Small workshops and teaching labs that run light bench robot arms need a gripper for sorting and handing over small, mostly smooth, hard parts. They need a parallel gripper with a red line laser, and a lidded box for its drive and electronics. The line shows the operator the middle plane of the grasp. The jaws must keep their angle as they open, so that parts aren't squeezed out.

The arm must be able to read jaw position and tell when something is held. Opening the arm's stop contact must cut power to the drive; a held part may then drop. The light must also work off the arm, so that it can be aimed on a table. People will tug at the fingers and knock them against fixtures. The gripper must come off the arm without dismantling.

| Item | Target or limit |
|---|---|
| Yearly volume | 100 |
| Payload | 60 g, with grip for 1.5 times that at friction 0.3 |
| Jaw opening | 0 to at least 75 mm |
| Fingertips ahead of the body, fully open | at least 75 mm |
| Width | at most 110 mm closed, 200 mm open |
| Height | at most 85 mm |
| Arm flange face to fingertips | at most 210 mm |
| Mass | at most 300 g |
| Full stroke | at most 1.5 s |
| Pull along the closed fingers | 100 N, both together |
| Knock at one fingertip, across the jaw plane | 20 N |
| Light | at most 1 mW; at least 1 h off the arm |
| Supply from the arm | 12 V, 0.9 A at most |
| Arm cable | four-way latching plug, 3 mm pitch: 12 V, run, ground, data |
| Arm flange | ISO 9409-1-25-4-M4, centred on the jaws |
| Surroundings | indoors, dry, 15 to 30 °C |

---

**What the grip asks for**

Sixty grams weighs 0.59 N. With the 1.5 margin and friction of 0.3 on two jaws, each jaw must press with 0.59 × 1.5 / (2 × 0.3) = 1.5 N. That is little. The rough handling will size the structure: 50 N lengthwise on each finger, and 20 N across the jaw plane at a fingertip.

**Keeping the jaws parallel**

Jaws sliding on a rail, driven by a rack, are the obvious choice. But the fingertip stands at least 75 mm ahead of the guide. At friction 0.3, a guide of 2 × 0.3 × 75 = 45 mm already loses half the drive force. Two such guides in line, with 37.5 mm of stroke each, make a body 165 mm wide, against the 110 mm allowed closed.

I choose a parallelogram for each finger. Its pivots turn instead of sliding, and it folds narrow. With links of 60 mm, swinging from 3.1 to 50 degrees outward, the opening is 2 × 60 × (sin 50° − sin 3.1°) = 85 mm. With 50 mm links the same limits give only 71 mm. Longer links would cost grip, since force falls with length.

The two pivots on a finger are 24 mm apart, on a line 41.5 degrees from straight across. The links then stay 18.8 to 24 mm apart, measured square to their length, over the whole travel. Pivots set straight across would close up to 24 × cos 50° = 15 mm when open.

**One drive for two fingers**

Two servos would need matched control, and two of the type I want could draw 1.76 A at stall. One servo therefore turns the right inner link, and gear sectors turn the left one. The sectors have module 1.5 and 22 teeth on the full circle. If the left jaw alone is blocked at the servo's 1.0 N m stall, the teeth carry 1.0 / 0.0165 = 61 N. At 8 mm width that is 61 / (8 × 1.5 × 0.33) = 15 MPa, about a third of the 45 MPa or so at which PETG yields.

I limit the servo to a quarter of stall for holding. Each jaw then presses with 0.25 / (2 × 0.06) = 2.1 N, and I allow 1.95 N after friction. Closed is the worst place, because the force rises as the links swing out. The winding is 12 / 0.88 = 13.6 ohm, so 0.22 A makes 0.7 W. I estimate a case 20 K warm, or 50 °C in a 30 °C room. PETG, which softens near 80 °C, stands that with more in hand than PLA.

Bolting the link straight to the servo would put a hand's pull into the servo's bearing. Instead, a horn turns a 4 mm dowel in the link, 20 mm from the axis. Its slot lets the dowel float 0.8 mm each way along the arm. The slot is 0.3 mm wider than the dowel, which costs 0.3 × 60 / 20 = 0.9 mm at a jaw. Backlash in the sectors adds about as much at the left jaw. The servo may be sent 3 degrees past the touch of the hooks, about 3 mm per jaw, to take this up.

**Standing up to a knock**

At a fingertip, 20 N acts 148 mm ahead of the inner roots and makes 3 N m. One layer of links, 5 mm thick and 8.8 mm wide, would see about 40 MPa even with two sharing, close to what PETG yields at. So each link is a pair, one above and one below the knuckle of a finger 36 mm deep. With 31 mm between their middles, the moment becomes a push and pull of about 95 N.

Each pair turns on an aluminium sleeve in a reamed 8 mm bore, 16 mm long, in the palm. Square ends clock the two links together. If one root took the whole knock, its bore would see a peak of 6 × 2960 / (8 × 16²) = 9 MPa. Nylon washers take the thrust, with 0.4 mm of end play.

The finger pins are printed standing, so bending would act across their layers. A 2 mm steel dowel glued inside takes it. The pins sit tight in both links and run in the finger, and a clip keeps each one in.

**A palm between the links**

The palm plate lies between the upper and lower links. Its front is swept back 30 degrees because the finger knuckles reach back to the box's front line when closed; a straight front would hit them. A column and a rear block carry the box above the linkage. The middle window is 9 mm wide, too narrow for a finger to reach the gears.

The laser lies on the centre plane in a seat 1.4 mm wider than its barrel, so it can be swung, rolled and locked. Its two wires rise through the hollow column. The servo stands output down above the drive root, with the board beside it. The box's height follows from the servo, whose top is 1.2 mm under the lid. No wire crosses a moving joint.

The board has a fused inlet, a transistor that conducts only while the stop contact feeds "run", and a 3 V regulator for the laser. Without the transistor a stop would cut nothing. It sits in the 12 V line, so that the servo keeps its ground for the data. A smaller transistor pulls its gate down while "run" is fed; otherwise a 10 kohm resistor holds it off. A slide switch can feed the laser from a small 3 V cell instead. The servo reports position and current on the data wire. A part is held when the current reaches its set value before the jaws reach their empty closed position. As the horn's play comes to 0.9 mm at a jaw, the thinnest part that shows is to be tested.

**Making a hundred a year**

A hundred sets don't justify a dozen moulds, so the plastic pieces are filament-printed in PETG. That asks for a flat face on each piece, layers along the links, and reamed bores where things turn. The sleeves are turned and milled from 6061-T6. Servo, laser, cell holder, connectors, the board's small parts, screws, dowels and washers are bought.

Two prints don't agree exactly over 63 mm. One peg on the palm therefore locates the box in a round hole, and the far one only clocks it in a slot.

**Putting it together, and taking it off**

Laser and holder go onto the palm first. Then come the lower links with their sleeves, the washers, the upper links, the fingers, pins and clips. The box, with servo and horn fitted, comes down over the dowel; board, plugs, cell and lid follow.

The gripper's own body would block a driver from the flange screws. So a wrist plate is bolted to the arm first, and the palm slides onto it and takes four screws from the sides. With these out, the plug pulled and the cable's tie cut, the gripper comes off whole. Two lid screws give access to the cell and plugs.

**Check against the brief**

- Volume: 100 a year suits printing; not costed.
- Payload: met by calculation. 2 × 0.3 × 1.95 = 1.17 N is twice 60 g.
- Opening: met, 0 to 85 mm.
- Jaw angle: met. Equal links and pivot spans keep each finger at 3.5 degrees of toe-in, and tan 3.5° = 0.06 is far below the friction of 0.3, so parts aren't squeezed out.
- Fingertips ahead of the body, open: met, 88 mm.
- Width: met, 93 mm closed and 172 mm open.
- Height: met, 74 mm over the lid screws.
- Flange to fingertips: met, 191 mm closed, the longest position.
- Mass: estimated at 220 g with sparse infill in the thick pieces. Printed solid throughout, it would exceed 300 g; to be weighed.
- Stroke: met at the commanded 50 degrees a second, 47 / 50 = 0.94 s.
- Pull of 100 N: with the servo holding, the closed inner pair carries about 125 N, or 2.8 MPa at a lower link's eye. The whole load path is to be tested.
- Knock of 20 N: to be tested. I expect only about 30 N before damage, so this is the weakest direction.
- Light: not shown to stay within 1 mW, since the module is rated right at it. Each module's output is to be measured before release, on a fresh cell too, and any above the limit exchanged. The hour off the arm is met: the cell gives 170 / 20 = 8.5 h nominally, and I count on six.
- Supply: met while the servo's current limit is set, at 0.22 + 0.02 = 0.24 A. At full stall, servo and laser alone draw 0.88 + 0.02 = 0.90 A, which leaves nothing for the board. Each servo is therefore set at assembly to an upper limit of 0.8 A in its permanent memory, and to the current-based position mode that obeys it, which leaves 0.9 − 0.8 − 0.02 = 0.08 A for the board, whose two 10 kohm paths take 2 × 12 / 10 = 2.4 mA; a blocked jaw at that limit is to be tested.
- Cable: met, by a four-way latching socket of 3 mm pitch, its ways assigned to 12 V, run, ground and data.
- Stop: met by calculation, to be tested. With "run" open, even 0.05 mA leaking through the small transistor puts only 0.05 × 10 = 0.5 V on the gate, and the large one needs at least 1 V to conduct. With "run" fed, it drops 0.82 × 0.098 = 0.08 V at the servo's limit.
- Flange: met, with four M4 screws on a 25 mm circle, on the middle of the jaws.
- Surroundings: met for dry rooms; the warm servo seat is to be tested at 30 °C.

I accept some weak spots. There is no brake, so a stop drops the part. The jaws have no soft pads and the joints no seals. Only the drive side is measured, so the left jaw's play is invisible to the arm. With the switch set to the cell, the stop doesn't put the laser out.

The model that follows shows the board's parts but not its tracks, which are to be laid from the connections listed with the cables. I won't release the gripper before a stop has cut the servo's power on a finished board.

design.py (build123d, millimetres) builds the pieces and their assembly, and ends with product, the parts list, where each made piece names the folder of its shop programs. Its other words: bodies: what moves as one, the first standing still; joins: how the copies of a body hold; joints: a tree, each at 0 in the pose drawn; holds_by: the pair that keeps a setting, or hand, or load; flexible: thin and springy; stops: copies that meet at the end of a range; loops: pins that close a linkage; couples: gears, screws, belts and cables; cables: drawn only; order: each copy with the way it comes from, and how far; show: about six seconds of the product at work; stands: false if it is held, hung or bolted down; mounted: what a wall, door or bench holds; hosted: borne by the machine named in part_of; part_of: the larger machine; carries: the load of its use; yearly: how many are made in a year; spec: the ratings, loads, sizes and flows of such a product; turn: leaves its place by turning; drives: what moves each axis; tools: tool points with their payload. Part 1 of 2:

FILE: design.py
"""Printed parallel gripper with a line laser, and a lidded box for its servo and board."""

from math import acos, asin, cos, degrees, hypot, pi, radians, sin, tan

from build123d import *


# ---- Standard holes
M3_CLEAR, M3_SINK_D, M4_CLEAR = 3.4, 6.72, 4.5
M3_INSERT_D, M3_INSERT_L, SHORT_INSERT_L = 4.0, 5.7, 4.0
M2_INSERT_D, M2_INSERT_L = 3.0, 4.0
INSERT_HOLE_L, SHORT_INSERT_HOLE_L = 7.0, 5.5
TAPPING_D, TAPPING_PILOT, TAPPING_CLEAR = 2.2, 1.8, 2.4
HEAD_POCKET_D, M4_POCKET_D, M4_POCKET_DEPTH = 7.4, 8.2, 3.4
DOWEL_D, DOWEL_L, DOWEL_HOLE_D, REAMER_RUN_OUT = 4.0, 8.0, 3.97, 0.6
LEAD_IN, EDGE_BREAK, SEAM_BREAK = 0.4, 0.5, 0.3

# ---- Linkage
LINK_L, LINK_T, LINK_W = 60.0, 5.0, 10.6
LINK_ANGLE = 7.5
OPEN_ANGLE, OVERTRAVEL = 50.0, 3.0  # the servo may close past the touch of the hooks, to take up play and bending
NECK_W, SHOULDER_W, SHOULDER_FROM_PIN, SHOULDER_L, SHOULDER_R = 8.8, 12.0, 17.5, 1.6, 1.5
PIVOT_D, UPPER_EYE_D, LOWER_EYE_D = 5.0, 4.9, 5.1
PIVOT_SPAN, PIVOT_BEARING = 24.0, 45.0  # outer pivot from inner pivot, on the finger
TOE_IN = 3.5
ROOT_Y = 39.0
SIDE_PLAY = 0.4

# ---- Gear sectors
MODULE, TEETH, PRESSURE_ANGLE = 1.5, 22, 20.0
GEAR_W, GEAR_HUB_D, GEAR_ARM_L, GEAR_ARM_TAPER, WEB_R = 8.0, 14.0, 18.0, 8.0, 3.0
CENTRE_PLAY, TOOTH_THINNING = 0.2, 0.05
DRIVE_TEETH, FOLLOWER_TEETH = 8, 9
PITCH_R = MODULE * TEETH / 2
TIP_R, ROOT_X = PITCH_R + MODULE, PITCH_R + CENTRE_PLAY / 2

# ---- Finger: origin on the inner pivot, blade along -Y, gripping face toward -X
FINGER_DEPTH, FINGER_L = 36.0, 92.5
FACE_X, BACK_X, TIP_BACK_X = -5.0, 3.8, 1.2
RELIEF_DEPTH, RELIEF_FROM, RELIEF_TO = 1.2, 22.5, 72.5
BACK_STEP_FROM, BACK_STEP_TO, BACK_STEP_R = 68.0, 74.0, 8.0
HOOK_X, HOOK_T, HOOK_R, HEEL_R = -14.5, 8.0, 2.0, 6.0
KNUCKLE_W, KNUCKLE_BLEND_R = 10.0, 6.0
RAMP_FROM, RAMP_TO = 6.3, 13.7
RIB_T, RIB_ANGLE = 4.0, 13.0
BALL_D, BALL_COUNT, BALL_FIRST, BALL_PITCH, BALL_ROWS = 11.0, 6, 13.2, 12.8, 16.0
BALL_X, END_BALL_X, BALL_NECK_D = -5.9, -5.3, 10.5
EDGE_R = 0.8

# ---- Finger pins and clips
PIN_PLAY, PIN_GRIP = 0.05, 0.04  # the shank is skimmed to run in the finger and to sit tight in both links
PIN_D, PIN_SEAT_D = PIVOT_D - PIN_PLAY, LOWER_EYE_D + PIN_GRIP
PIN_TIP_D, PIN_TIP_L, PIN_STEP_L = 4.8, 1.8, 0.4
PIN_HEAD_D, PIN_HEAD_T = 7.0, 4.0
CORE_D, CORE_L, CORE_HOLE_D, CORE_HOLE_L = 2.0, 36.0, 2.5, 37.0  # a steel dowel takes the bending across the layers; its hole closes by the skimming stock
GROOVE_D, GROOVE_W = 4.0, 3.6
CLIP_D, CLIP_BORE, CLIP_T, CLIP_MOUTH = 7.8, 4.1, 3.4, 3.4
CLIP_BACK_T, CLIP_SIDE_T, CLIP_JAW_ANGLE, CLIP_RELIEF_R = 1.4, 1.1, 76.0, 0.4
PIN_END_PLAY = 0.2

# ---- Heights
POCKET_DEPTH, BRIDGE_STEP = 2.0, 0.2
LOW_Z = PIN_HEAD_T - POCKET_DEPTH
HIGH_Z = LOW_Z + FINGER_DEPTH
MID_Z = (LOW_Z + HIGH_Z) / 2
SEAM_Z, BOX_LOW_Z, TOP_Z = 41.0, 55.5, 72.0

# ---- Root bearings
BOSS_D, BOSS_H, BEARING_D, HUB_D = 13.0, 16.0, 8.0, 10.0
WASHER_D, WASHER_BORE, WASHER_T, WASHER_PLAY = 12.0, 8.2, 1.0, 0.2
SLEEVE_PLAY, SLEEVE_CHAMFER, SLEEVE_BORE, SLEEVE_THREAD, SLEEVE_THREAD_L, ROOT_SCREW_L = 0.04, 0.3, 2.5, 3.0, 10.0, 8.0
SEAT_AF, SQUARE_GRIP, SQUARE_R = 5.0, 0.04, 1.0  # square ends clock the two links of a pair, which stop on the journal's shoulders
HUB_H = (FINGER_DEPTH - BOSS_H) / 2 - WASHER_T - WASHER_PLAY
SLEEVE_D, SLEEVE_L = BEARING_D - SLEEVE_PLAY, FINGER_DEPTH - 2 * POCKET_DEPTH
SQUARE_AF, SQUARE_L = SEAT_AF + SQUARE_GRIP, HUB_H - POCKET_DEPTH

# ---- Palm
PALM_Z, PALM_T, PALM_CHAMFER = MID_Z - BOSS_H / 2, 6.0, 1.4
PALM_FRONT_Y, PALM_FRONT_X, PALM_FRONT_R, PALM_SWEEP = -4.0, 16.5, 20.0, 30.0
PALM_SHOULDER_X, PALM_EAR, PALM_CORNER_R = 43.0, (46.5, 43.0), 7.0
PALM_HIP = (40.5, 63.0)
SIDE_WINDOW = [(11.0, 19.0), (38.0, 19.0), (40.0, 43.0), (25.5, 47.0), (25.5, 29.0), (11.0, 29.0)]
MID_WINDOW_W, MID_WINDOW_L, WINDOW_R = 9.0, 30.0, 3.0  # too narrow for a finger to reach the mesh
COLUMN_W, COLUMN_FRONT_Y, COLUMN_R = 16.0, -2.5, 3.0
COLUMN_BACK_Y, COLUMN_SCREW_Y, COLUMN_LUG_D = 15.0, 16.8, 8.4
DUCT_W, DUCT_L, DUCT_R, DUCT_Y = 8.0, 6.4, 1.0, 9.8  # passes the laser's plug
PEG_D, PEG_HOLE_D, PEG_H, COLUMN_PEG_Y = 3.8, 4.0, 2.4, 2.0
PEG_SLOT_L, FRAME_CLEAR = 4.8, 3.6  # the column's peg locates the housing, the tail's clocks it in a slot; screw holes ISO 273 coarse
WRIST_W, WRIST_T, WRIST_FACE_Y, WRIST_R, BAY_X, BAY_W = 48.0, 8.0, 69.0, 2.0, 8.5, 8.0
TAIL_SCREW_X, TAIL_T, GUSSET_X, GUSSET_T, GUSSET_H = 17.0, 4.0, 9.0, 2.4, 10.0
WRIST_Y = WRIST_FACE_Y - WRIST_T / 2

# ---- Wrist plate for a tool flange ISO 9409-1-25-4-M4, on the middle of the jaws
PLATE_W, PLATE_H, PLATE_T, PLATE_R, PLATE_PLAY = 40.0, 34.0, 8.6, 4.0, 0.1
FLANGE_PCD, SPIGOT_D, SPIGOT_H, FLANGE_SCREW_L = 25.0, 15.9, 3.0, 10.0
KEY_AF, KEY_H, KEY_PLAY = 7.0, 2.4, 0.2
CHEEK_L, CHEEK_R, CHEEK_SCREW_Y, CHEEK_SCREW_HEIGHTS = 8.2, 0.8, 3.8, (-3.0, 12.0)

# ---- Laser and its holder
LASER_D, LASER_L, LASER_PLAY, LENS_D, LENS_L = 6.0, 10.5, 0.4, 3.6, 2.0
LASER_SWING, AIM_WINDOW_Y, AIM_WINDOW_L = 1.0, 8.7, 6.4  # tweezers swing and roll the barrel by its tail
APERTURE_D, LASER_LIP = 4.4, 1.2
HOLDER_T, HOLDER_W, HOLDER_SCREW_X, HOLDER_SCREW_Y = 4.0, 50.0, 13.5, 3.5
HOLDER_BACK_Y, HOLDER_R = 15.0, 3.0
SET_BOSS_D, SET_BOSS_W, SET_BOSS_H, SET_SCREW_L, SET_SCREW_Y = 7.5, 18.0, 8.0, 5.0, 1.5
LASER_SEAT_D = LASER_D + LASER_PLAY
LASER_Y, LASER_Z = PALM_FRONT_Y + LASER_LIP, PALM_Z + LASER_PLAY / 2

# ---- Housing and lid
BOX_W, BOX_L, BOX_R, BOX_CHAMFER = 68.5, 55.0, 8.0, 1.5
BROW_Y, BROW_SLOPE, BROW_R, COLUMN_BLEND_R, KEEL_BLEND_R = 3.0, 0.5, 1.0, 2.0, 6.0
KEEL_W, KEEL_FRONT_Y, KEEL_R = 58.0, 7.0, 5.0
FLOOR_W, FLOOR_FRONT_Y, CORBEL_Z = 55.0, 8.5, 64.5
WALL, REAR_WALL, FLOOR_T, LEDGE, ROOM_R = 2.4, 4.0, 2.0, 1.3, 2.0
LID_W, LID_FRONT_Y, LID_T, LID_R, LID_GAP = 58.5, 8.5, 2.6, 2.5, 0.3
TAB_IN_X, TAB_OUT_X, TAB_R = 12.0, 25.3, 1.0
LID_SCREW_X, LID_SCREW_Y = 18.75, 4.0
TONGUE_X, TONGUE_W, TONGUE_L, TONGUE_T, TONGUE_PLAY = 16.0, 7.0, 1.8, 1.2, 0.2
VENT_W, VENT_H, VENT_PITCH, VENT_COUNT, VENT_Z = 1.6, 10.0, 3.6, 3, 61.0
TIE_W, TIE_H, TIE_Y = 3.0, 1.6, 58.0
FLOOR_Z = SEAM_Z + FLOOR_T
LEDGE_Z = TOP_Z - LID_T
REAR_Y = BOX_L - REAR_WALL

# ---- Servo, Dynamixel XC330 sizes: origin on the output's face, case toward +Z
SERVO_W, SERVO_L, SERVO_H, SERVO_R, SERVO_MID_Y = 20.0, 34.0, 23.0, 2.0, -7.5
OUTPUT_D, OUTPUT_H, JOURNAL_L, OUTPUT_PCD, OUTPUT_HOLE_L = 16.0, 3.0, 2.0, 12.0, 3.6
SERVO_HOLES, SERVO_PILOT, SERVO_HOLE_L = (16.0, 30.0), 1.6, 8.0
SERVO_PORT_X, SERVO_PORT_Y, SERVO_PORT_DEPTH = 8.0, -12.0, 11.0
SERVO_SCREW_D, SERVO_SCREW_L, SERVO_POCKET_D, SERVO_POCKET_DEPTH = 2.0, 8.0, 4.2, 1.8
SERVO_PLAY, CRADLE_T, CRADLE_H = 0.2, 1.4, 1.6

# ---- Horn: its slot turns the drive link by a dowel, and passes neither thrust nor misalignment to the servo
HORN_D, HORN_TIP_D, HORN_H, HORN_ARM_T, HORN_SCREW_L = 19.0, 12.0, 3.8, 2.2, 5.0
CRANK_R, CRANK_PLAY, CRANK_FLOAT, HORN_GAP = 20.0, 0.3, 0.8, 0.4
HORN_Z = HIGH_Z + HORN_GAP
SERVO_Z = HORN_Z + HORN_H
SERVO_SEAT_Z = SERVO_Z + OUTPUT_H
DOWEL_PROUD = HORN_GAP + HORN_ARM_T

# ---- Board, cell, connectors and switch
BOARD_W, BOARD_L, BOARD_T, BOARD_R, BOARD_TAB_W, BOARD_TAB_L = 32.0, 36.0, 1.6, 1.0, 11.0, 2.8
BOARD_X, BOARD_Z, BOARD_GAP, BOARD_HOLES = -10.6, 54.0, 0.4, [(-12.5, -14.5), (12.5, -7.0)]
POST_D, POST_RIB_T, POST_RIB_L, BOARD_SCREW_L, LEAD_L, LEAD_W = 5.0, 2.0, 10.0, 6.5, 3.4, 0.5
BOARD_Y = REAR_Y - BOARD_GAP - BOARD_L / 2
BOARD_TOP_Z = BOARD_Z + BOARD_T
# CR1/3N cell in its holder
CELL_D, CELL_H, CELL_AT, CELL_GRIP = 11.6, 10.8, (-7.8, 3.5), 0.04
CUP_D, CUP_H, CUP_FLOOR, CUP_PINS, CUP_HOLE, CUP_TAB_W = 15.0, 7.0, 1.2, 10.0, 1.0, 5.0
CONTACT_W, CONTACT_T, CONTACT_PRESS, CONTACT_Z, CONTACT_PIN_W, BUTTON_D = 3.0, 0.2, 0.3, 3.5, 0.8, 5.0
# JST top-entry sockets, EH for the servo and PH for the laser: ways, pitch, width, depth, pins behind the middle, hole
SOCKETS = {"servo": (3, 2.5, 10.0, 3.8, 0.3, 0.95), "laser": (2, 2.0, 5.9, 4.5, 0.55, 0.75)}
SOCKET_AT = {"servo": (8.5, -14.5), "laser": (-3.0, -14.0)}
SOCKET_H, SOCKET_WALL, PLUG_IN, PLUG_OUT, PLUG_KEY_W, PLUG_GRIP = 6.0, 0.6, 4.8, 2.0, 1.6, 0.04
# Molex Micro-Fit 43045-0400 header: its mouth is flush with the rear face, so that the host's plug and its latch stand outside
HOST_X, HOST_Y, HOST_W, HOST_L, HOST_H = 8.0, BOX_L - BOARD_Y, 9.7, 9.9, 7.4
HOST_PITCH, HOST_ROW, HOST_HOLE, HOST_PEG, HOST_PEG_D, HOST_WAY, HOST_WAY_L = 3.0, 8.92, 1.02, 4.6, 3.0, 2.6, 6.8
CATCH_W, CATCH_L, CATCH_H, LATCH_ROOM = 1.4, 2.4, 1.4, 3.6
# C&K OS102011MA1Q slide switch
SWITCH_W, SWITCH_L, SWITCH_H, SWITCH_X, SWITCH_INSET = 8.6, 4.4, 4.5, -8.0, 0.3
SWITCH_PITCH, SWITCH_HOLE, SWITCH_LUGS, SWITCH_LUG_HOLE = 2.0, 0.9, 8.2, 1.5
KNOB_W, KNOB_L, SWITCH_TRAVEL = 2.0, 4.0, 2.0
PORT_W, PORT_H, PORT_DEPTH, PORT_PLAY, PORT_CORNER, PORT_NOTCH = 15.0, 12.0, 2.4, 0.5, 1.5, 2.4
SWITCH_Y = BOARD_L / 2 - SWITCH_L / 2 - SWITCH_INSET
# Stop circuit and laser supply: width, depth and height over the leads, and places on the board
CHIP_SIZE = {
    "fuse": (3.2, 1.6, 0.9), "stop": (3.0, 2.5, 1.1), "run": (2.1, 2.1, 1.0),
    "gate": (2.0, 1.25, 0.5), "regulator": (4.5, 4.1, 1.5), "capacitor": (2.0, 1.25, 1.25),
}
CHIP_AT = {"fuse": (12.5, 7.5), "stop": (8.0, 7.0), "run": (3.5, 7.0), "gate": (6.5, 3.8), "regulator": (3.5, 0.0)}
CAPACITORS_AT = [(8.5, 1.3), (8.5, -1.3)]

# ---- Places worked out from the sizes
SPAN_X = PIVOT_SPAN * cos(radians(PIVOT_BEARING - TOE_IN))
SPAN_Y = PIVOT_SPAN * sin(radians(PIVOT_BEARING - TOE_IN))
SWING_X, SWING_Y = LINK_L * sin(radians(LINK_ANGLE)), -LINK_L * cos(radians(LINK_ANGLE))
INNER_ROOT, OUTER_ROOT = (ROOT_X, ROOT_Y), (ROOT_X + SPAN_X, ROOT_Y + SPAN_Y)
INNER_PIN, OUTER_PIN = [(x + SWING_X, y + SWING_Y) for x, y in (INNER_ROOT, OUTER_ROOT)]
HOOK_REACH = FINGER_L * sin(radians(TOE_IN)) - HOOK_X * cos(radians(TOE_IN)) - HOOK_T / 2 * sin(radians(TOE_IN))
CLOSED_ANGLE = degrees(asin((HOOK_REACH - ROOT_X) / LINK_L))
MESH_ANGLE = (CLOSED_ANGLE + OPEN_ANGLE) / 2
ON_FLOOR = (Align.CENTER, Align.CENTER, Align.MIN)
HANGING = (Align.CENTER, Align.CENTER, Align.MAX)


def polar(radius, angle):
    return radius * cos(radians(angle)), radius * sin(radians(angle))


def both_sides(*points):
    """Each point on the right, then on the left."""
    return [(side * p[0], *p[1:]) for p in points for side in (1, -1)]


def corners(sketch, *points):
    return [min(sketch.vertices(), key=lambda v: hypot(v.X - x, v.Y - y)) for x, y in points]


def rims(part, diameter, *heights):
    """The circular edges of that diameter at those heights."""
    circles = part.edges().filter_by(GeomType.CIRCLE)
    return [e for e in circles if e.is_closed and abs(2 * e.radius - diameter) < 1e-4 and any(abs(e.arc_center.Z - z) < 1e-4 for z in heights)]


ROOTS = both_sides(INNER_ROOT, OUTER_ROOT)
PINS = both_sides(INNER_PIN, OUTER_PIN)
FRAME_SCREWS = [(0, COLUMN_SCREW_Y), *both_sides((TAIL_SCREW_X, WRIST_Y))]
PEGS = [(0, COLUMN_PEG_Y), (0, WRIST_Y)]
HOLDER_SCREWS = both_sides((HOLDER_SCREW_X, HOLDER_SCREW_Y))
LID_SCREWS = both_sides((LID_SCREW_X, LID_SCREW_Y))
SERVO_SCREWS = [(ROOT_X + i * SERVO_HOLES[0] / 2, ROOT_Y + SERVO_MID_Y + k * SERVO_HOLES[1] / 2) for k in (1, -1) for i in (1, -1)]
HORN_SCREWS = [polar(OUTPUT_PCD / 2, 45 + 90 * k) for k in range(4)]
BOARD_SCREWS = [(BOARD_X + x, BOARD_Y + y) for x, y in BOARD_HOLES]
HOST_PINS = [(side * HOST_PITCH / 2, -HOST_ROW - row * HOST_PITCH) for row in (0, 1) for side in (-1, 1)]
WRIST = Location((0, WRIST_FACE_Y, MID_Z), (-90, 0, 0))
FLANGE_SCREWS = [polar(FLANGE_PCD / 2, 45 + 90 * k) for k in range(4)]
CHEEK_SCREWS = [Location((0, -z, CHEEK_SCREW_Y), (0, side * 90, 0)) for z in CHEEK_SCREW_HEIGHTS for side in (1, -1)]
KNUCKLE = polar(PIVOT_SPAN, PIVOT_BEARING)
KNUCKLE_H = FINGER_DEPTH - 2 * (LINK_T + SIDE_PLAY)
GROOVE_Z = HIGH_Z + PIN_END_PLAY
PIN_L = GROOVE_Z + GROOVE_W + PIN_TIP_L


# ======== Outlines


def palm_outline():
    shoulder = (PALM_SHOULDER_X, PALM_FRONT_Y + (PALM_SHOULDER_X - PALM_FRONT_X) * tan(radians(PALM_SWEEP)))
    front, back = (PALM_FRONT_X, PALM_FRONT_Y), (WRIST_W / 2 + PALM_CORNER_R, WRIST_FACE_Y)
    right = [front, shoulder, PALM_EAR, PALM_HIP, back]
    with BuildSketch(mode=Mode.PRIVATE) as outline:
        Polygon(*right, *[(-x, y) for x, y in reversed(right)], align=None)
        fillet(corners(outline, *both_sides(front)), PALM_FRONT_R)
        fillet(corners(outline, *both_sides(*right[1:])), PALM_CORNER_R)
    return outline.sketch


def rounded_box(width, front, back, radius, z):
    with BuildSketch(Plane.XY.offset(z), mode=Mode.PRIVATE) as outline:
        with Locations((0, (front + back) / 2)):
            RectangleRounded(width, back - front, radius)
    return outline.sketch


def lid_outline(gap):
    """The lid's panel and its two screw tabs, larger all round by gap."""
    x, front, back = LID_W / 2 + gap, LID_FRONT_Y - gap, REAR_Y - LID_GAP + gap
    tab_in, tab_out = TAB_IN_X - gap, TAB_OUT_X + gap
    right = [(tab_in, front), (tab_in, -gap), (tab_out, -gap), (tab_out, front), (x, front), (x, back)]
    with BuildSketch(Plane.XY.offset(LEDGE_Z), mode=Mode.PRIVATE) as outline:
        Polygon(*right, *[(-x, y) for x, y in reversed(right)], align=None)
        fillet(corners(outline, *both_sides((x, front), (x, back))), LID_R + gap)
        fillet(corners(outline, *both_sides((tab_in, front), (tab_out, front))), TAB_R - gap)
    return outline.sketch


def square_outline(across):
    with BuildSketch(mode=Mode.PRIVATE) as outline:
        RectangleRounded(across, across, SQUARE_R)
    return outline.sketch


def bridged_pocket(diameter, depth, hole):
    """A round pocket in the face that lies on the bed. Two steps of one layer each let the printer bridge it round the hole."""
    with BuildPart(mode=Mode.PRIVATE) as pocket:
        Cylinder(diameter / 2, depth + BRIDGE_STEP, align=ON_FLOOR)
        with Locations(*[(0, side * (hole + diameter) / 2, depth) for side in (1, -1)]):
            Box(diameter, diameter, BRIDGE_STEP, align=ON_FLOOR, mode=Mode.SUBTRACT)
        with Locations((0, 0, depth)):
            Box(hole, hole, 2 * BRIDGE_STEP, align=ON_FLOOR)
    return pocket.part


def outer_link_outline():
    with BuildSketch(mode=Mode.PRIVATE) as outline:
        SlotCenterPoint((0, -LINK_L / 2), (0, 0), LINK_W)
    return outline.sketch


def inner_link_outline():
    shoulder_y = SHOULDER_FROM_PIN - LINK_L
    right = [(LINK_W / 2, -LINK_L), (SHOULDER_W / 2, shoulder_y), (NECK_W / 2, shoulder_y + SHOULDER_L), (NECK_W / 2, 0)]
    with BuildSketch(mode=Mode.PRIVATE) as outline:
        Polygon(*right, *[(-x, y) for x, y in reversed(right)], align=None)
        fillet(corners(outline, *both_sides(*right[1:3])), SHOULDER_R)
        with Locations((0, 0), (0, -LINK_L)):
            Circle(LINK_W / 2)
    return outline.sketch


def sector_outline(count, middle):
    """An involute sector of count teeth about the direction middle, with its hub and the thick root of the arm."""
    base_r, root_r, step = PITCH_R * cos(radians(PRESSURE_ANGLE)), PITCH_R - 1.25 * MODULE, 360 / TEETH

    def roll(r):
        return degrees(tan(acos(base_r / r)) - acos(base_r / r))

    def half(r):
        return degrees((pi * MODULE / 2 - TOOTH_THINNING) / (2 * PITCH_R)) + roll(PITCH_R) - roll(r)

    radii = [base_r + (TIP_R - base_r) * (k / 4) ** 2 for k in range(5)]
    angles = [middle + (k - (count - 1) / 2) * step for k in range(count)]
    foot = half(base_r) + 1.0
    with BuildSketch(mode=Mode.PRIVATE) as outline:
        with BuildLine():
            Line((0, 0), polar(root_r, angles[0] - foot))
            for angle in angles:
                for side in (-1, 1):
                    Line(polar(root_r, angle + side * foot), polar(base_r, angle + side * half(base_r)))
                    flank = [polar(r, angle + side * half(r)) for r in radii]
                    ThreePointArc(*flank[:3])
                    ThreePointArc(*flank[2:])
                CenterArc((0, 0), TIP_R, angle - half(TIP_R), 2 * half(TIP_R))
            for angle in angles[:-1]:
                CenterArc((0, 0), root_r, angle + foot, step - 2 * foot)
            Line(polar(root_r, angles[-1] + foot), (0, 0))
        make_face()
        Circle(GEAR_HUB_D / 2)
        cheek = polar(GEAR_HUB_D / 2, -GEAR_ARM_TAPER)
        Polygon(cheek, (-cheek[0], cheek[1]), (-NECK_W / 2, -GEAR_ARM_L), (NECK_W / 2, -GEAR_ARM_L), align=None)
        fillet(corners(outline, *[polar(GEAR_HUB_D / 2, end) for end in (angles[0] - foot, angles[-1] + foot)]), WEB_R)
    return outline.sketch


def laser_room():
    """Aperture, barrel seat and wire way, half in the palm and half in the holder."""
    axis = Plane((0, PALM_FRONT_Y, PALM_Z), x_dir=(1, 0, 0), z_dir=(0, 1, 0))
    with BuildPart(axis, mode=Mode.PRIVATE) as room:
        Cylinder(APERTURE_D / 2, DUCT_Y - PALM_FRONT_Y + DUCT_L / 2, align=ON_FLOOR)
        with BuildSketch(axis.offset(LASER_LIP)):
            SlotCenterToCenter(LASER_SWING, LASER_SEAT_D)
        extrude(amount=LASER_L + LASER_PLAY)
    return room.part


# ======== Frame


def make_palm():
    with BuildPart() as palm:
        extrude(Plane.XY.offset(PALM_Z) * palm_outline(), PALM_T, dir=(0, 0, 1))
        top = palm.faces().sort_by(Axis.Z)[-1]
        chamfer(top.edges(), PALM_CHAMFER)
        with BuildSketch(Plane.XY.offset(PALM_Z)) as windows:
            Polygon(*SIDE_WINDOW, align=None)
            fillet(windows.vertices(), WINDOW_R)
            mirror(about=Plane.YZ)
            with Locations((0, ROOT_Y)):
                RectangleRounded(MID_WINDOW_W, MID_WINDOW_L, WINDOW_R)
        extrude(amount=PALM_T, mode=Mode.SUBTRACT)
        # Column foot and wrist block carry the housing
        with BuildSketch(Plane.XY.offset(PALM_Z)):
            add(rounded_box(COLUMN_W, COLUMN_FRONT_Y, COLUMN_BACK_Y, COLUMN_R, 0))
            SlotCenterPoint((0, DUCT_Y), (0, COLUMN_SCREW_Y), COLUMN_LUG_D)
            add(rounded_box(WRIST_W, WRIST_FACE_Y - WRIST_T, WRIST_FACE_Y + CHEEK_L, CHEEK_R, 0))
            with Locations(*both_sides((BAY_X, WRIST_FACE_Y - WRIST_T))):
                RectangleRounded(BAY_W, WRIST_T, WRIST_R, mode=Mode.SUBTRACT)
            with Locations((0, WRIST_FACE_Y)):
                Rectangle(PLATE_W + 2 * PLATE_PLAY, CHEEK_L, align=(Align.CENTER, Align.MIN), mode=Mode.SUBTRACT)
        extrude(amount=SEAM_Z - PALM_Z)
        chamfer(palm.faces().sort_by(Axis.Z)[-2:].edges(), SEAM_BREAK)
        with Locations(*[(x, y, SEAM_Z) for x, y in PEGS]):
            Cylinder(PEG_D / 2, PEG_H, align=ON_FLOOR)
        chamfer(rims(palm, PEG_D, SEAM_Z + PEG_H), LEAD_IN)
        with Locations(*[(x, y, SEAM_Z) for x, y in FRAME_SCREWS]):
            Hole(M3_INSERT_D / 2, INSERT_HOLE_L)
        # Root bearings
        with Locations(*[(x, y, PALM_Z) for x, y in ROOTS]):
            Cylinder(BOSS_D / 2, BOSS_H, align=ON_FLOOR)
            Cylinder(BEARING_D / 2, BOSS_H, align=ON_FLOOR, mode=Mode.SUBTRACT)
        chamfer(rims(palm, BEARING_D, PALM_Z, PALM_Z + BOSS_H), LEAD_IN)
        # Laser seat, wire duct and the holder's screws
        add(laser_room(), mode=Mode.SUBTRACT)
        with BuildSketch(Plane.XY.offset(PALM_Z)):
            with Locations((0, DUCT_Y)):
                RectangleRounded(DUCT_W, DUCT_L, DUCT_R)
            with Locations(*HOLDER_SCREWS):
                Circle(M3_CLEAR / 2)
        extrude(amount=SEAM_Z - PALM_Z, mode=Mode.SUBTRACT)
        # The wrist plate goes between the cheeks onto a square key, and is screwed from the sides
        mouth = palm.edges().filter_by(Axis.Z).group_by(Axis.Y)[-1]
        chamfer([e for e in mouth if abs(e.center().X) < PLATE_W / 2 + LEAD_IN], LEAD_IN)
        with Locations(WRIST):
            Box(KEY_AF, KEY_AF, KEY_H, rotation=(0, 0, 45), align=ON_FLOOR)
        chamfer(palm.faces().filter_by(Axis.Y).sort_by_distance((WRIST * Location((0, 0, KEY_H))).position)[0].edges(), LEAD_IN)
        with Locations(*[WRIST * place * Location((0, 0, WRIST_W / 2)) for place in CHEEK_SCREWS]):
            CounterSinkHole(M3_CLEAR / 2, M3_SINK_D / 2, (WRIST_W - PLATE_W) / 2, 90)
    return palm.part


def make_wrist_plate():
    """Is bolted to the arm first. The face toward the palm lies on z = 0, and the dowel toward -Y."""
    with BuildPart() as plate:
        with BuildSketch():
            RectangleRounded(PLATE_W, PLATE_H, PLATE_R)
        extrude(amount=PLATE_T)
        Cylinder(SPIGOT_D / 2, PLATE_T + SPIGOT_H, align=ON_FLOOR)
        Box(KEY_AF + KEY_PLAY, KEY_AF + KEY_PLAY, PLATE_T + SPIGOT_H, rotation=(0, 0, 45), align=ON_FLOOR, mode=Mode.SUBTRACT)
        with Locations((0, -FLANGE_PCD / 2, PLATE_T)):
            Hole(DOWEL_HOLE_D / 2, DOWEL_L - SPIGOT_H + REAMER_RUN_OUT)
        chamfer(plate.faces().sort_by(Axis.Z)[0].edges() + rims(plate, SPIGOT_D, PLATE_T + SPIGOT_H) + rims(plate, DOWEL_HOLE_D, PLATE_T), LEAD_IN)
        with Locations(*FLANGE_SCREWS):
            Hole(M4_CLEAR / 2)
            add(bridged_pocket(M4_POCKET_D, M4_POCKET_DEPTH, M4_CLEAR + BRIDGE_STEP), mode=Mode.SUBTRACT)
        with Locations(*[place * Location((0, 0, PLATE_W / 2)) for place in CHEEK_SCREWS]):
            Hole(M3_INSERT_D / 2, SHORT_INSERT_HOLE_L)
    return plate.part


def make_laser_holder():
    with BuildPart() as holder:
        with BuildSketch(Plane.XY.offset(PALM_Z)) as plan:
            add(palm_outline())
            with Locations((0, HOLDER_BACK_Y)):
                Rectangle(HOLDER_W, 2 * HOLDER_BACK_Y, align=(Align.CENTER, Align.MAX), mode=Mode.INTERSECT)
            fillet(corners(plan, *both_sides((HOLDER_W / 2, HOLDER_BACK_Y), (HOLDER_W / 2, 0))), HOLDER_R)
        extrude(amount=HOLDER_T, dir=(0, 0, -1))
        chamfer(holder.faces().sort_by(Axis.Z)[-1].edges(), SEAM_BREAK)
        with BuildSketch(Plane.XY.offset(PALM_Z - HOLDER_T)):
            with Locations((0, SET_SCREW_Y)):
                SlotOverall(SET_BOSS_W, SET_BOSS_D)
        extrude(amount=HOLDER_T - SET_BOSS_H)
        with BuildSketch(Plane.XY.offset(PALM_Z)):
            with Locations((0, AIM_WINDOW_Y)):
                RectangleRounded(DUCT_W + 2 * LASER_SWING, AIM_WINDOW_L, DUCT_R)
        extrude(amount=-HOLDER_T, mode=Mode.SUBTRACT)
        with Locations((0, SET_SCREW_Y, PALM_Z)):
            Cylinder(M2_INSERT_D / 2, SET_BOSS_H, align=HANGING, mode=Mode.SUBTRACT)
        add(laser_room(), mode=Mode.SUBTRACT)
        with Locations(*[(x, y, PALM_Z) for x, y in HOLDER_SCREWS]):
            Hole(M3_INSERT_D / 2, HOLDER_T)
    return holder.part


def make_housing():
    open_w, open_y = LID_W - 2 * LEDGE + 2 * LID_GAP, LID_FRONT_Y + LEDGE - LID_GAP
    rooms = [
        rounded_box(FLOOR_W, FLOOR_FRONT_Y, REAR_Y, ROOM_R, FLOOR_Z),
        rounded_box(BOX_W - 2 * WALL, WALL, REAR_Y, BOX_R - WALL, BOX_LOW_Z),
        rounded_box(open_w, open_y, REAR_Y, ROOM_R, CORBEL_Z),
    ]
    with BuildPart() as housing:
        # Box over a tapering keel
        extrude(rounded_box(BOX_W, 0, BOX_L, BOX_R, BOX_LOW_Z), TOP_Z - BOX_LOW_Z)
        chamfer(housing.faces().sort_by(Axis.Z)[-1].edges(), BOX_CHAMFER)
        loft([rounded_box(KEEL_W, KEEL_FRONT_Y, BOX_L, KEEL_R, SEAM_Z), rounded_box(BOX_W, 0, BOX_L, BOX_R, BOX_LOW_Z)], ruled=True)
        fillet([e for e in housing.edges().filter_by_position(Axis.Z, BOX_LOW_Z - 0.1, BOX_LOW_Z + 0.1) if e.center().Y < BOX_R], KEEL_BLEND_R)
        # Column, blended into the box, with the sloping brow between the lid's tabs
        extrude(rounded_box(COLUMN_W, COLUMN_FRONT_Y, COLUMN_BACK_Y, COLUMN_R, SEAM_Z), TOP_Z - SEAM_Z)
        with BuildSketch(Plane.YZ):
            brow_z = TOP_Z - BROW_SLOPE * (BROW_Y - COLUMN_FRONT_Y)
            Polygon((BROW_Y, TOP_Z), (COLUMN_FRONT_Y, TOP_Z), (COLUMN_FRONT_Y, brow_z), align=None)
        extrude(amount=TAB_IN_X, both=True, mode=Mode.SUBTRACT)
        flanks = [e for e in housing.edges() if abs(abs(e.center().X) - COLUMN_W / 2) < 0.1 and -0.1 < e.center().Y < KEEL_FRONT_Y]
        fillet([e for e in flanks if e.geom_type == GeomType.BSPLINE or e.center().Y < 0.1], COLUMN_BLEND_R)
        fillet([e for e in housing.edges() if e.center().Y < -0.001 and e.center().Z > brow_z - 0.1 and abs(e.center().X) < TAB_IN_X], BROW_R)
        # Tail on the wrist block
        extrude(rounded_box(WRIST_W, REAR_Y, WRIST_FACE_Y, WRIST_R, SEAM_Z), TAIL_T)
        with BuildSketch(*[Plane.YZ.offset(side * GUSSET_X) for side in (1, -1)]):
            tail_z = SEAM_Z + TAIL_T
            Polygon((BOX_L, tail_z), (WRIST_FACE_Y - WRIST_R, tail_z), (BOX_L, tail_z + GUSSET_H), align=None)
        extrude(amount=GUSSET_T / 2, both=True)
        # Room, lid recess and the slots for the lid's tongues
        loft(rooms, ruled=True, mode=Mode.SUBTRACT)
        extrude(rounded_box(open_w, open_y, REAR_Y, ROOM_R, CORBEL_Z), TOP_Z - CORBEL_Z, mode=Mode.SUBTRACT)
        extrude(lid_outline(LID_GAP), LID_T, dir=(0, 0, 1), mode=Mode.SUBTRACT)
        with Locations(*both_sides((TONGUE_X, REAR_Y, LEDGE_Z))):
            Box(TONGUE_W + 2 * LID_GAP, 2 * TONGUE_L, TONGUE_T + TONGUE_PLAY, align=ON_FLOOR, mode=Mode.SUBTRACT)
        with Locations(*[(x, y, LEDGE_Z) for x, y in LID_SCREWS]):
            Hole(M3_INSERT_D / 2, INSERT_HOLE_L)
        # Servo cradle; the output looks down through its deck, and the screws come from below, the rear two in bays of its bore
        with Locations((ROOT_X, ROOT_Y + SERVO_MID_Y, FLOOR_Z)):
            Box(SERVO_W + 2 * (SERVO_PLAY + CRADLE_T), SERVO_L + 2 * (SERVO_PLAY + CRADLE_T), SERVO_SEAT_Z + CRADLE_H - FLOOR_Z, align=ON_FLOOR)
        with BuildSketch(Plane.XY.offset(SERVO_SEAT_Z)):
            with Locations((ROOT_X, ROOT_Y + SERVO_MID_Y)):
                RectangleRounded(SERVO_W + 2 * SERVO_PLAY, SERVO_L + 2 * SERVO_PLAY, SERVO_R)
        extrude(amount=CRADLE_H, mode=Mode.SUBTRACT)
        chamfer(housing.faces().filter_by(Axis.Z).filter_by_position(Axis.Z, SERVO_SEAT_Z + CRADLE_H - 0.1, SERVO_SEAT_Z + CRADLE_H + 0.1)[0].inner_wires()[0].edges(), LEAD_IN)
        with Locations((*INNER_ROOT, SEAM_Z)):
            Cylinder(OUTPUT_D / 2 + 2 * SERVO_PLAY, SERVO_SEAT_Z - SEAM_Z, align=ON_FLOOR, mode=Mode.SUBTRACT)
        with Locations(*[(x, y, SEAM_Z) for x, y in SERVO_SCREWS]):
            Cylinder(TAPPING_CLEAR / 2, SERVO_SEAT_Z - SEAM_Z, align=ON_FLOOR, mode=Mode.SUBTRACT)
            add(bridged_pocket(SERVO_POCKET_D, SERVO_POCKET_DEPTH, TAPPING_CLEAR + BRIDGE_STEP), mode=Mode.SUBTRACT)
        with BuildSketch(Plane.XY.offset(SEAM_Z)):
            for x, y in SERVO_SCREWS[:2]:
                SlotCenterPoint(((x + ROOT_X) / 2, (y + ROOT_Y) / 2), (x, y), SERVO_POCKET_D)
        extrude(amount=SERVO_POCKET_DEPTH, mode=Mode.SUBTRACT)
        # Board posts
        with Locations(*[(x, y, FLOOR_Z) for x, y in BOARD_SCREWS]):
            Cylinder(POST_D / 2, BOARD_Z - FLOOR_Z, align=ON_FLOOR)
            Box(POST_RIB_T, POST_RIB_L, BOARD_Z - FLOOR_Z, align=ON_FLOOR)
        with Locations(*[(x, y, BOARD_Z) for x, y in BOARD_SCREWS]):
            Hole(TAPPING_PILOT / 2, BOARD_SCREW_L)
        # Finger recess and port of the switch
        rear = Plane((BOARD_X + SWITCH_X, BOX_L, BOARD_TOP_Z + SWITCH_H / 2), x_dir=(1, 0, 0), z_dir=(0, -1, 0))
        with BuildSketch(rear):
            Rectangle(PORT_W, PORT_H)
        extrude(amount=PORT_DEPTH, taper=45, mode=Mode.SUBTRACT)
        with BuildSketch(rear):
            Rectangle(KNOB_W + SWITCH_TRAVEL + 2 * PORT_PLAY, KNOB_W + 2 * PORT_PLAY)
        extrude(amount=REAR_WALL, mode=Mode.SUBTRACT)
        # Port of the host socket: the board's tab lies on its sill, which is notched for the socket's peg
        with BuildSketch(Plane((BOARD_X + HOST_X, BOX_L, BOARD_Z), x_dir=(1, 0, 0), z_dir=(0, -1, 0))) as port:
            Rectangle(BOARD_TAB_W + 2 * PORT_PLAY, BOARD_T + HOST_H + LATCH_ROOM, align=(Align.CENTER, Align.MIN))
            chamfer(port.vertices().group_by(Axis.Y)[-1], PORT_CORNER)
            Rectangle(HOST_PEG_D + 2 * PORT_PLAY, PORT_NOTCH, align=(Align.CENTER, Align.MAX))
        extrude(amount=REAR_WALL, mode=Mode.SUBTRACT)
        # Vents behind the servo, and slots in the gussets for a tie round the host's cable
        with BuildSketch(Plane((ROOT_X, BOX_L, VENT_Z), x_dir=(1, 0, 0), z_dir=(0, -1, 0))):
            with GridLocations(VENT_PITCH, 0, VENT_COUNT, 1):
                Rectangle(VENT_W, VENT_H)
        extrude(amount=REAR_WALL, mode=Mode.SUBTRACT)
        with Locations(*both_sides((GUSSET_X, TIE_Y, SEAM_Z + TAIL_T))):
            Box(GUSSET_T, TIE_W, TIE_H, align=ON_FLOOR, mode=Mode.SUBTRACT)
        # Wire duct, right up through the sloping wall; screw holes, peg hole and peg slot in the seam
        with BuildSketch(Plane.XY.offset(SEAM_Z)):
            with Locations((0, DUCT_Y)):
                RectangleRounded(DUCT_W, DUCT_L, DUCT_R)
        extrude(amount=BOX_LOW_Z - SEAM_Z, mode=Mode.SUBTRACT)
        with BuildSketch(Plane.XY.offset(SEAM_Z)):
            with Locations(*FRAME_SCREWS):
                Circle(FRAME_CLEAR / 2)
            with Locations(PEGS[0]):
                Circle(PEG_HOLE_D / 2)
            with Locations(PEGS[1]):
                SlotOverall(PEG_SLOT_L, PEG_HOLE_D, rotation=90)
        extrude(amount=TAIL_T, mode=Mode.SUBTRACT)
        mouths = housing.faces().sort_by(Axis.Z)[0].inner_wires()
        chamfer([e for x, y in PEGS for e in mouths.sort_by_distance((x, y, SEAM_Z))[0].edges()], LEAD_IN)
    return housing.part


def make_lid():
    with BuildPart() as lid:
        extrude(lid_outline(0), LID_T, dir=(0, 0, 1))
        top = lid.faces().sort_by(Axis.Z)[-1]
        chamfer([e for e in top.edges() if e.center().Y > 0.1], EDGE_BREAK)
        with BuildSketch(Plane.YZ):
            Polygon((0, TOP_Z), (0, TOP_Z - BOX_CHAMFER), (BOX_CHAMFER, TOP_Z), align=None)
        extrude(amount=LID_W / 2, both=True, mode=Mode.SUBTRACT)
        with Locations(*both_sides((TONGUE_X, REAR_Y - LID_GAP, LEDGE_Z))):
            Box(TONGUE_W, TONGUE_L, TONGUE_T, align=(Align.CENTER, Align.MIN, Align.MIN))
        chamfer(lid.edges().filter_by(Axis.X).group_by(Axis.Y)[-1].group_by(Axis.Z)[-1], LEAD_IN)
        with Locations(*[(x, y, TOP_Z) for x, y in LID_SCREWS]):
            Hole(M3_CLEAR / 2)
    return lid.part


# ======== Links: root at the origin, arm along -Y, outer face on z = 0


def make_link(outline, eye, sector=None):
    """The root has a square seat and a pocket for its screw; a lower link also takes the head of its finger pin."""
    with BuildPart() as link:
        extrude(outline, LINK_T, dir=(0, 0, 1))
        chamfer(link.faces().filter_by(Axis.Z).edges(), EDGE_BREAK)
        if sector:
            extrude(sector, GEAR_W, dir=(0, 0, 1))
            arcs = link.edges().filter_by(GeomType.CIRCLE)
            chamfer([e for e in arcs if abs(e.radius - TIP_R) < 1e-4 and abs(e.arc_center.Z - GEAR_W / 2) > GEAR_W / 2 - 1e-4], EDGE_BREAK)
        Cylinder(HUB_D / 2, HUB_H, align=ON_FLOOR)
        add(bridged_pocket(HEAD_POCKET_D, POCKET_DEPTH, SEAT_AF), mode=Mode.SUBTRACT)
        extrude(square_outline(SEAT_AF), HUB_H, dir=(0, 0, 1), mode=Mode.SUBTRACT)
        with Locations((0, -LINK_L)):
            Hole(eye / 2)
            if eye == LOWER_EYE_D:
                add(bridged_pocket(HEAD_POCKET_D, POCKET_DEPTH, eye + BRIDGE_STEP / 2), mode=Mode.SUBTRACT)
        chamfer(rims(link, eye, 0, LINK_T) + link.faces().sort_by(Axis.Z)[-1].inner_wires()[0].edges(), LEAD_IN)
    return link.part


def make_outer_link():
    return make_link(outer_link_outline(), UPPER_EYE_D)


def make_lower_outer_link():
    return make_link(outer_link_outline(), LOWER_EYE_D)


def make_inner_link():
    return make_link(inner_link_outline(), LOWER_EYE_D)


def make_drive_link():
    blank = make_link(inner_link_outline(), UPPER_EYE_D, sector_outline(DRIVE_TEETH, MESH_ANGLE))
    with BuildPart() as link:
        add(blank)
        with BuildSketch():
            SlotCenterPoint((0, -GEAR_ARM_L), (0, -CRANK_R), NECK_W - 3 * EDGE_BREAK)
        extrude(amount=GEAR_W)
        with Locations((0, -CRANK_R)):
            Hole(DOWEL_HOLE_D / 2, DOWEL_L - DOWEL_PROUD + REAMER_RUN_OUT)
        chamfer(rims(link, DOWEL_HOLE_D, 0), LEAD_IN)
    return link.part


def make_follower_link():
    return make_link(inner_link_outline(), UPPER_EYE_D, sector_outline(FOLLOWER_TEETH, 180 - MESH_ANGLE))


def make_root_sleeve():
    with BuildPart() as sleeve:
        extrude(square_outline(SQUARE_AF), SLEEVE_L, dir=(0, 0, 1))
        chamfer(sleeve.faces().filter_by(Axis.Z).edges(), SLEEVE_CHAMFER)
        with Locations((0, 0, SLEEVE_L / 2)):
            Cylinder(SLEEVE_D / 2, SLEEVE_L - 2 * SQUARE_L)
        chamfer(rims(sleeve, SLEEVE_D, SQUARE_L, SLEEVE_L - SQUARE_L), SLEEVE_CHAMFER)
        Hole(SLEEVE_BORE / 2)
        with Locations((0, 0, 0), (0, 0, SLEEVE_L)):
            Hole(SLEEVE_THREAD / 2, SLEEVE_THREAD_L)
    return sleeve.part


def make_horn():
    """Underside on z = 0, arm along -Y."""
    slope = degrees(asin((HORN_D - HORN_TIP_D) / 2 / CRANK_R))
    neck, tip = polar(HORN_D / 2, -slope), Vector(0, -CRANK_R) + Vector(polar(HORN_TIP_D / 2, -slope))
    with BuildPart() as horn:
        with BuildSketch():
            Circle(HORN_D / 2)
            Polygon(neck, (-neck[0], neck[1]), (-tip.X, tip.Y), (tip.X, tip.Y), align=None)
            with Locations((0, -CRANK_R)):
                Circle(HORN_TIP_D / 2)
                SlotCenterToCenter(2 * CRANK_FLOAT, DOWEL_D + CRANK_PLAY, rotation=90, mode=Mode.SUBTRACT)
        extrude(amount=HORN_ARM_T)
        chamfer(horn.faces().sort_by(Axis.Z)[0].edges(), SEAM_BREAK)
        Cylinder(OUTPUT_D / 2, HORN_H, align=ON_FLOOR)
        with Locations(*HORN_SCREWS):
            Hole(TAPPING_D / 2)
            add(bridged_pocket(SERVO_POCKET_D, SERVO_POCKET_DEPTH, TAPPING_CLEAR), mode=Mode.SUBTRACT)
    return horn.part


# ======== Finger, pin and clip


def make_finger():
    lean = HOOK_T / 2 * tan(radians(TOE_IN))  # the hooks' faces meet flat
    heel, step_in, step_out = (TIP_BACK_X, -FINGER_L), (TIP_BACK_X, -BACK_STEP_TO), (BACK_X, -BACK_STEP_FROM)
    relief_x = FACE_X + RELIEF_DEPTH
    crook = (BACK_X, BACK_X * tan(radians(PIVOT_BEARING)) - KNUCKLE_W / 2 / cos(radians(PIVOT_BEARING)))
    with BuildPart() as finger:
        # Blade with its hook, and the knuckle that spans both pivots
        with BuildSketch() as plan:
            Polygon(
                (FACE_X, 0), (FACE_X, -RELIEF_FROM), (relief_x, -RELIEF_FROM - RELIEF_DEPTH), (relief_x, -RELIEF_TO), (FACE_X, -RELIEF_TO),
                (FACE_X, HOOK_T - FINGER_L), (HOOK_X - lean, HOOK_T - FINGER_L), (HOOK_X + lean, -FINGER_L), heel, step_in, step_out, (BACK_X, 0), align=None,
            )
            SlotCenterPoint((KNUCKLE[0] / 2, KNUCKLE[1] / 2), (0, 0), KNUCKLE_W)
            fillet(corners(plan, heel), HEEL_R)
            fillet(corners(plan, step_in, step_out), BACK_STEP_R)
            fillet(corners(plan, crook), KNUCKLE_BLEND_R)
        extrude(amount=FINGER_DEPTH / 2, both=True)
        tip = finger.faces().sort_by(Axis.X)[0]
        fillet(tip.edges().filter_by(Axis.Z), HOOK_R)
        fillet(finger.faces().filter_by(Axis.Z).edges(), EDGE_R)
        # Steps for the upper and lower links
        with BuildSketch(Plane.YZ):
            top, reach = FINGER_DEPTH / 2, PIVOT_SPAN + KNUCKLE_W
            Polygon((-RAMP_TO, top), (-RAMP_FROM, KNUCKLE_H / 2), (reach, KNUCKLE_H / 2), (reach, top), align=None)
            mirror(about=Plane.XZ)
        extrude(amount=reach, both=True, mode=Mode.SUBTRACT)
        # Rib from the outer pivot to the blade's back
        with BuildSketch():
            rib_foot = Vector(KNUCKLE) + Vector(polar(KNUCKLE_W / 2 - EDGE_BREAK / 2, -RIB_ANGLE))
            rib_end = rib_foot.Y - (rib_foot.X - BACK_X) / tan(radians(RIB_ANGLE))
            Polygon((0, 0), (0, rib_end), (BACK_X, rib_end), (rib_foot.X, rib_foot.Y), align=None)
        extrude(amount=RIB_T / 2, both=True)
        # Two rows of balls; those at the ends lie a little deeper
        for k in range(BALL_COUNT):
            x = END_BALL_X if k in (0, BALL_COUNT - 1) else BALL_X
            with Locations(*[(x, -BALL_FIRST - k * BALL_PITCH, row * BALL_ROWS / 2) for row in (1, -1)]):
                Sphere(BALL_D / 2)
                Cylinder(BALL_NECK_D / 2, BALL_D / 2, rotation=(0, 90, 0), align=ON_FLOOR)
        with Locations((0, 0), KNUCKLE):
            Hole(PIVOT_D / 2)
        chamfer(rims(finger, PIVOT_D, KNUCKLE_H / 2, -KNUCKLE_H / 2), LEAD_IN)
    return finger.part


def make_finger_pin():
    seat_z, groove_top = LOW_Z + LINK_T - PIN_STEP_L, GROOVE_Z + GROOVE_W
    with BuildPart() as pin:
        with BuildSketch(Plane.XZ):
            Polygon(
                (0, 0), (PIN_HEAD_D / 2, 0), (PIN_HEAD_D / 2, PIN_HEAD_T), (PIN_SEAT_D / 2, PIN_HEAD_T), (PIN_SEAT_D / 2, seat_z),
                (PIN_D / 2, seat_z + PIN_STEP_L), (PIN_D / 2, GROOVE_Z - PIN_STEP_L), (PIN_TIP_D / 2, GROOVE_Z), (GROOVE_D / 2, GROOVE_Z),
                (GROOVE_D / 2, groove_top), (PIN_TIP_D / 2, groove_top), (PIN_TIP_D / 2, PIN_L), (0, PIN_L), align=None,
            )
        revolve(axis=Axis.Z)
        Cylinder(CORE_HOLE_D / 2, CORE_HOLE_L, align=ON_FLOOR, mode=Mode.SUBTRACT)
        chamfer(rims(pin, PIN_TIP_D, PIN_L) + rims(pin, PIN_HEAD_D, 0) + rims(pin, CORE_HOLE_D, 0), LEAD_IN)
    return pin.part

def make_clip():
    with BuildSketch() as relief:
        with BuildLine():
            back = CenterArc((CLIP_BACK_T - CLIP_SIDE_T, 0), CLIP_D / 2 - CLIP_SIDE_T, CLIP_JAW_ANGLE, 360 - 2 * CLIP_JAW_ANGLE)
            Polyline(back @ 0, (0, 0), back @ 1)
        make_face()
        fillet(corners(relief, *[(end.X, end.Y) for end in (back @ 0, back @ 1)]), CLIP_RELIEF_R)
    with BuildPart() as clip:
        with BuildSketch():
            Circle(CLIP_D / 2)
            Circle(CLIP_BORE / 2, mode=Mode.SUBTRACT)
            throat, flare = CLIP_BORE / 2 - 0.4, CLIP_MOUTH / 2 + 0.8
            mouth = [(0, CLIP_MOUTH / 2), (throat, CLIP_MOUTH / 2), (CLIP_D / 2, flare)]
            Polygon(*[(x, -y) for x, y in mouth], *reversed(mouth), align=None, mode=Mode.SUBTRACT)
            add(relief.sketch, mode=Mode.SUBTRACT)
        extrude(amount=CLIP_T)
    return clip.part


# ======== Board


def pin_row(name):
    ways, pitch = SOCKETS[name][:2]
    return [(k - (ways - 1) / 2) * pitch for k in range(ways)]


def make_board():
    with BuildPart() as board:
        with BuildSketch() as plan:
            Rectangle(BOARD_W, BOARD_L)
            with Locations((HOST_X, BOARD_L / 2)):
                Rectangle(BOARD_TAB_W, 2 * BOARD_TAB_L)
            fillet(plan.vertices(), BOARD_R)
            with Locations(*BOARD_HOLES):
                Circle(TAPPING_CLEAR / 2, mode=Mode.SUBTRACT)
            for name, (x, y) in SOCKET_AT.items():
                with Locations(*[(x + dx, y) for dx in pin_row(name)]):
                    Circle(SOCKETS[name][-1] / 2, mode=Mode.SUBTRACT)
            with Locations((HOST_X, HOST_Y)):
                with Locations(*HOST_PINS):
                    Circle(HOST_HOLE / 2, mode=Mode.SUBTRACT)
                with Locations((0, -HOST_PEG)):
                    Circle(HOST_PEG_D / 2, mode=Mode.SUBTRACT)
            with Locations(CELL_AT, (CELL_AT[0], CELL_AT[1] - CUP_PINS)):
                Circle(CUP_HOLE / 2, mode=Mode.SUBTRACT)
            with Locations((SWITCH_X, SWITCH_Y)):
                with GridLocations(SWITCH_PITCH, 0, 3, 1):
                    Circle(SWITCH_HOLE / 2, mode=Mode.SUBTRACT)
                with GridLocations(SWITCH_LUGS, 0, 2, 1):
                    Circle(SWITCH_LUG_HOLE / 2, mode=Mode.SUBTRACT)
        extrude(amount=BOARD_T)
    return board.part


# ======== Bought units


def make_servo():
    with BuildPart() as servo:
        with BuildSketch(Plane.XY.offset(OUTPUT_H)):
            with Locations((0, SERVO_MID_Y)):
                RectangleRounded(SERVO_W, SERVO_L, SERVO_R)
        extrude(amount=SERVO_H)
        with Locations((0, 0, OUTPUT_H)):
            Hole(OUTPUT_D / 2 + 0.03, JOURNAL_L)
        with Locations((0, SERVO_MID_Y, OUTPUT_H)):
            with GridLocations(*SERVO_HOLES, 2, 2):
                Hole(SERVO_PILOT / 2, SERVO_HOLE_L)
        # A socket in each flank
        _, _, width, depth, _, _ = SOCKETS["servo"]
        with Locations(*both_sides((SERVO_PORT_X, SERVO_PORT_Y, OUTPUT_H + SERVO_H))):
            Box(depth - 2 * SOCKET_WALL, width - 2 * SOCKET_WALL, SERVO_PORT_DEPTH, align=HANGING, mode=Mode.SUBTRACT)
            Box(2 * (SERVO_W / 2 - SERVO_PORT_X), width + 2 * SERVO_PLAY, SERVO_PORT_DEPTH - PLUG_IN, align=HANGING, mode=Mode.SUBTRACT)
        with Locations(*both_sides((SERVO_W / 2, SERVO_PORT_Y, OUTPUT_H + SERVO_H))):
            Box(depth, PLUG_KEY_W, SERVO_PORT_DEPTH, align=HANGING, mode=Mode.SUBTRACT)
    return servo.part


def make_servo_output():
    with BuildPart() as output:
        Cylinder(OUTPUT_D / 2, OUTPUT_H + JOURNAL_L, align=ON_FLOOR)
        with Locations(*HORN_SCREWS):
            Hole(SERVO_PILOT / 2, OUTPUT_HOLE_L)
    return output.part


def make_laser():
    with BuildPart() as laser:
        Cylinder(LASER_D / 2, LASER_L, align=ON_FLOOR)
        chamfer(laser.edges().filter_by(GeomType.CIRCLE), 0.2)
        Cylinder(LENS_D / 2, LENS_L, mode=Mode.SUBTRACT)
    return laser.part


def make_laser_lens():
    with BuildPart() as lens:
        Cylinder(LENS_D / 2, LENS_L)
        fillet(rims(lens, LENS_D, -LENS_L / 2), 0.6)
    return lens.part


def make_battery():
    with BuildPart() as cell:
        Cylinder(CELL_D / 2, CELL_H, align=ON_FLOOR)
        chamfer(cell.edges().filter_by(GeomType.CIRCLE), SEAM_BREAK)
    return cell.part


def make_battery_socket():
    """A cup that grips the cell, with a slot in its tab for the plus contact."""
    with BuildPart() as cup:
        Cylinder(CUP_D / 2, CUP_H, align=ON_FLOOR)
        Box(CUP_TAB_W, CUP_PINS + CUP_HOLE, CUP_H, align=(Align.CENTER, Align.MAX, Align.MIN))
        with Locations((0, 0, CUP_H)):
            Hole((CELL_D - CELL_GRIP) / 2, CUP_H - CUP_FLOOR)
        with Locations((0, -(CUP_PINS + CONTACT_T) / 2, CUP_H)):
            Box(CONTACT_W + CONTACT_T, CUP_PINS, CUP_H - CUP_FLOOR, align=HANGING, mode=Mode.SUBTRACT)
        with Locations((0, 0), (0, -CUP_PINS)):
            Box(CONTACT_PIN_W, CONTACT_T, CUP_FLOOR, align=ON_FLOOR, mode=Mode.SUBTRACT)
    return cup.part


def make_minus_contact():
    """A button on the cup's floor, which is at z = 0."""
    with BuildPart() as contact:
        Cylinder(BUTTON_D / 2, CONTACT_T, align=ON_FLOOR)
        Box(CONTACT_PIN_W, CONTACT_T, CUP_FLOOR + LEAD_L, align=HANGING)
    return contact.part


def make_plus_contact():
    """A strip that rises from the cup's floor, and leans down against the cell's can."""
    top, tip = CUP_H - CUP_FLOOR - CONTACT_T, CUP_PINS - CELL_D / 2 + CONTACT_PRESS
    with BuildPart() as contact:
        with BuildSketch(Plane.YZ):
            with BuildLine():
                FilletPolyline((0, 0), (0, top), (tip / 2, top), (tip, CONTACT_Z), (tip / 2, CONTACT_Z / 2), radius=2 * CONTACT_T)
            trace(line_width=CONTACT_T)
        extrude(amount=CONTACT_W / 2, both=True)
        Box(CONTACT_PIN_W, CONTACT_T, CUP_FLOOR + LEAD_L, align=HANGING)
    return contact.part


def make_host_socket():
    """Mouth at the origin, facing +Y, with the catch for the plug's latch on top."""
    from_mouth = (Align.CENTER, Align.MAX, Align.MIN)
    with BuildPart() as socket:
        Box(HOST_W, HOST_L, HOST_H, align=from_mouth)
        with BuildSketch(Plane.XZ):
            with Locations((0, HOST_H / 2)):
                with GridLocations(HOST_PITCH, HOST_PITCH, 2, 2):
                    Rectangle(HOST_WAY, HOST_WAY)
        extrude(amount=HOST_WAY_L, mode=Mode.SUBTRACT)
        with BuildSketch(Plane.YZ):
            Polygon((0, HOST_H), (-CATCH_L, HOST_H + CATCH_H), (-CATCH_L, HOST_H), align=None)
        extrude(amount=CATCH_W / 2, both=True)
        with Locations((0, -HOST_PEG)):
            Cylinder(HOST_PEG_D / 2 - 0.1, LEAD_L, align=HANGING)
        with Locations(*[(x, y, (HOST_H + HOST_PITCH) / 2) for x, y in HOST_PINS]):
            Box(LEAD_W, LEAD_W, (HOST_H + HOST_PITCH) / 2 + LEAD_L, align=HANGING)
            Box(LEAD_W, HOST_WAY - LEAD_W, LEAD_W, align=(Align.CENTER, Align.MIN, Align.MAX))
    return socket.part


def make_socket(name):
    """JST top-entry socket: the middle of its pins at the origin, its keyway toward -Y."""
    _, _, width, depth, behind, _ = SOCKETS[name]
    with BuildPart() as socket:
        with Locations((0, -behind, SOCKET_H)):
            Box(width, depth, SOCKET_H, align=HANGING)
            Box(width - 2 * SOCKET_WALL, depth - 2 * SOCKET_WALL, PLUG_IN, align=HANGING, mode=Mode.SUBTRACT)
            Box(PLUG_KEY_W, depth / 2, PLUG_IN, align=(Align.CENTER, Align.MAX, Align.MAX), mode=Mode.SUBTRACT)
        with Locations(*[(x, 0) for x in pin_row(name)]):
            Box(LEAD_W, LEAD_W, LEAD_L, align=HANGING)
    return socket.part
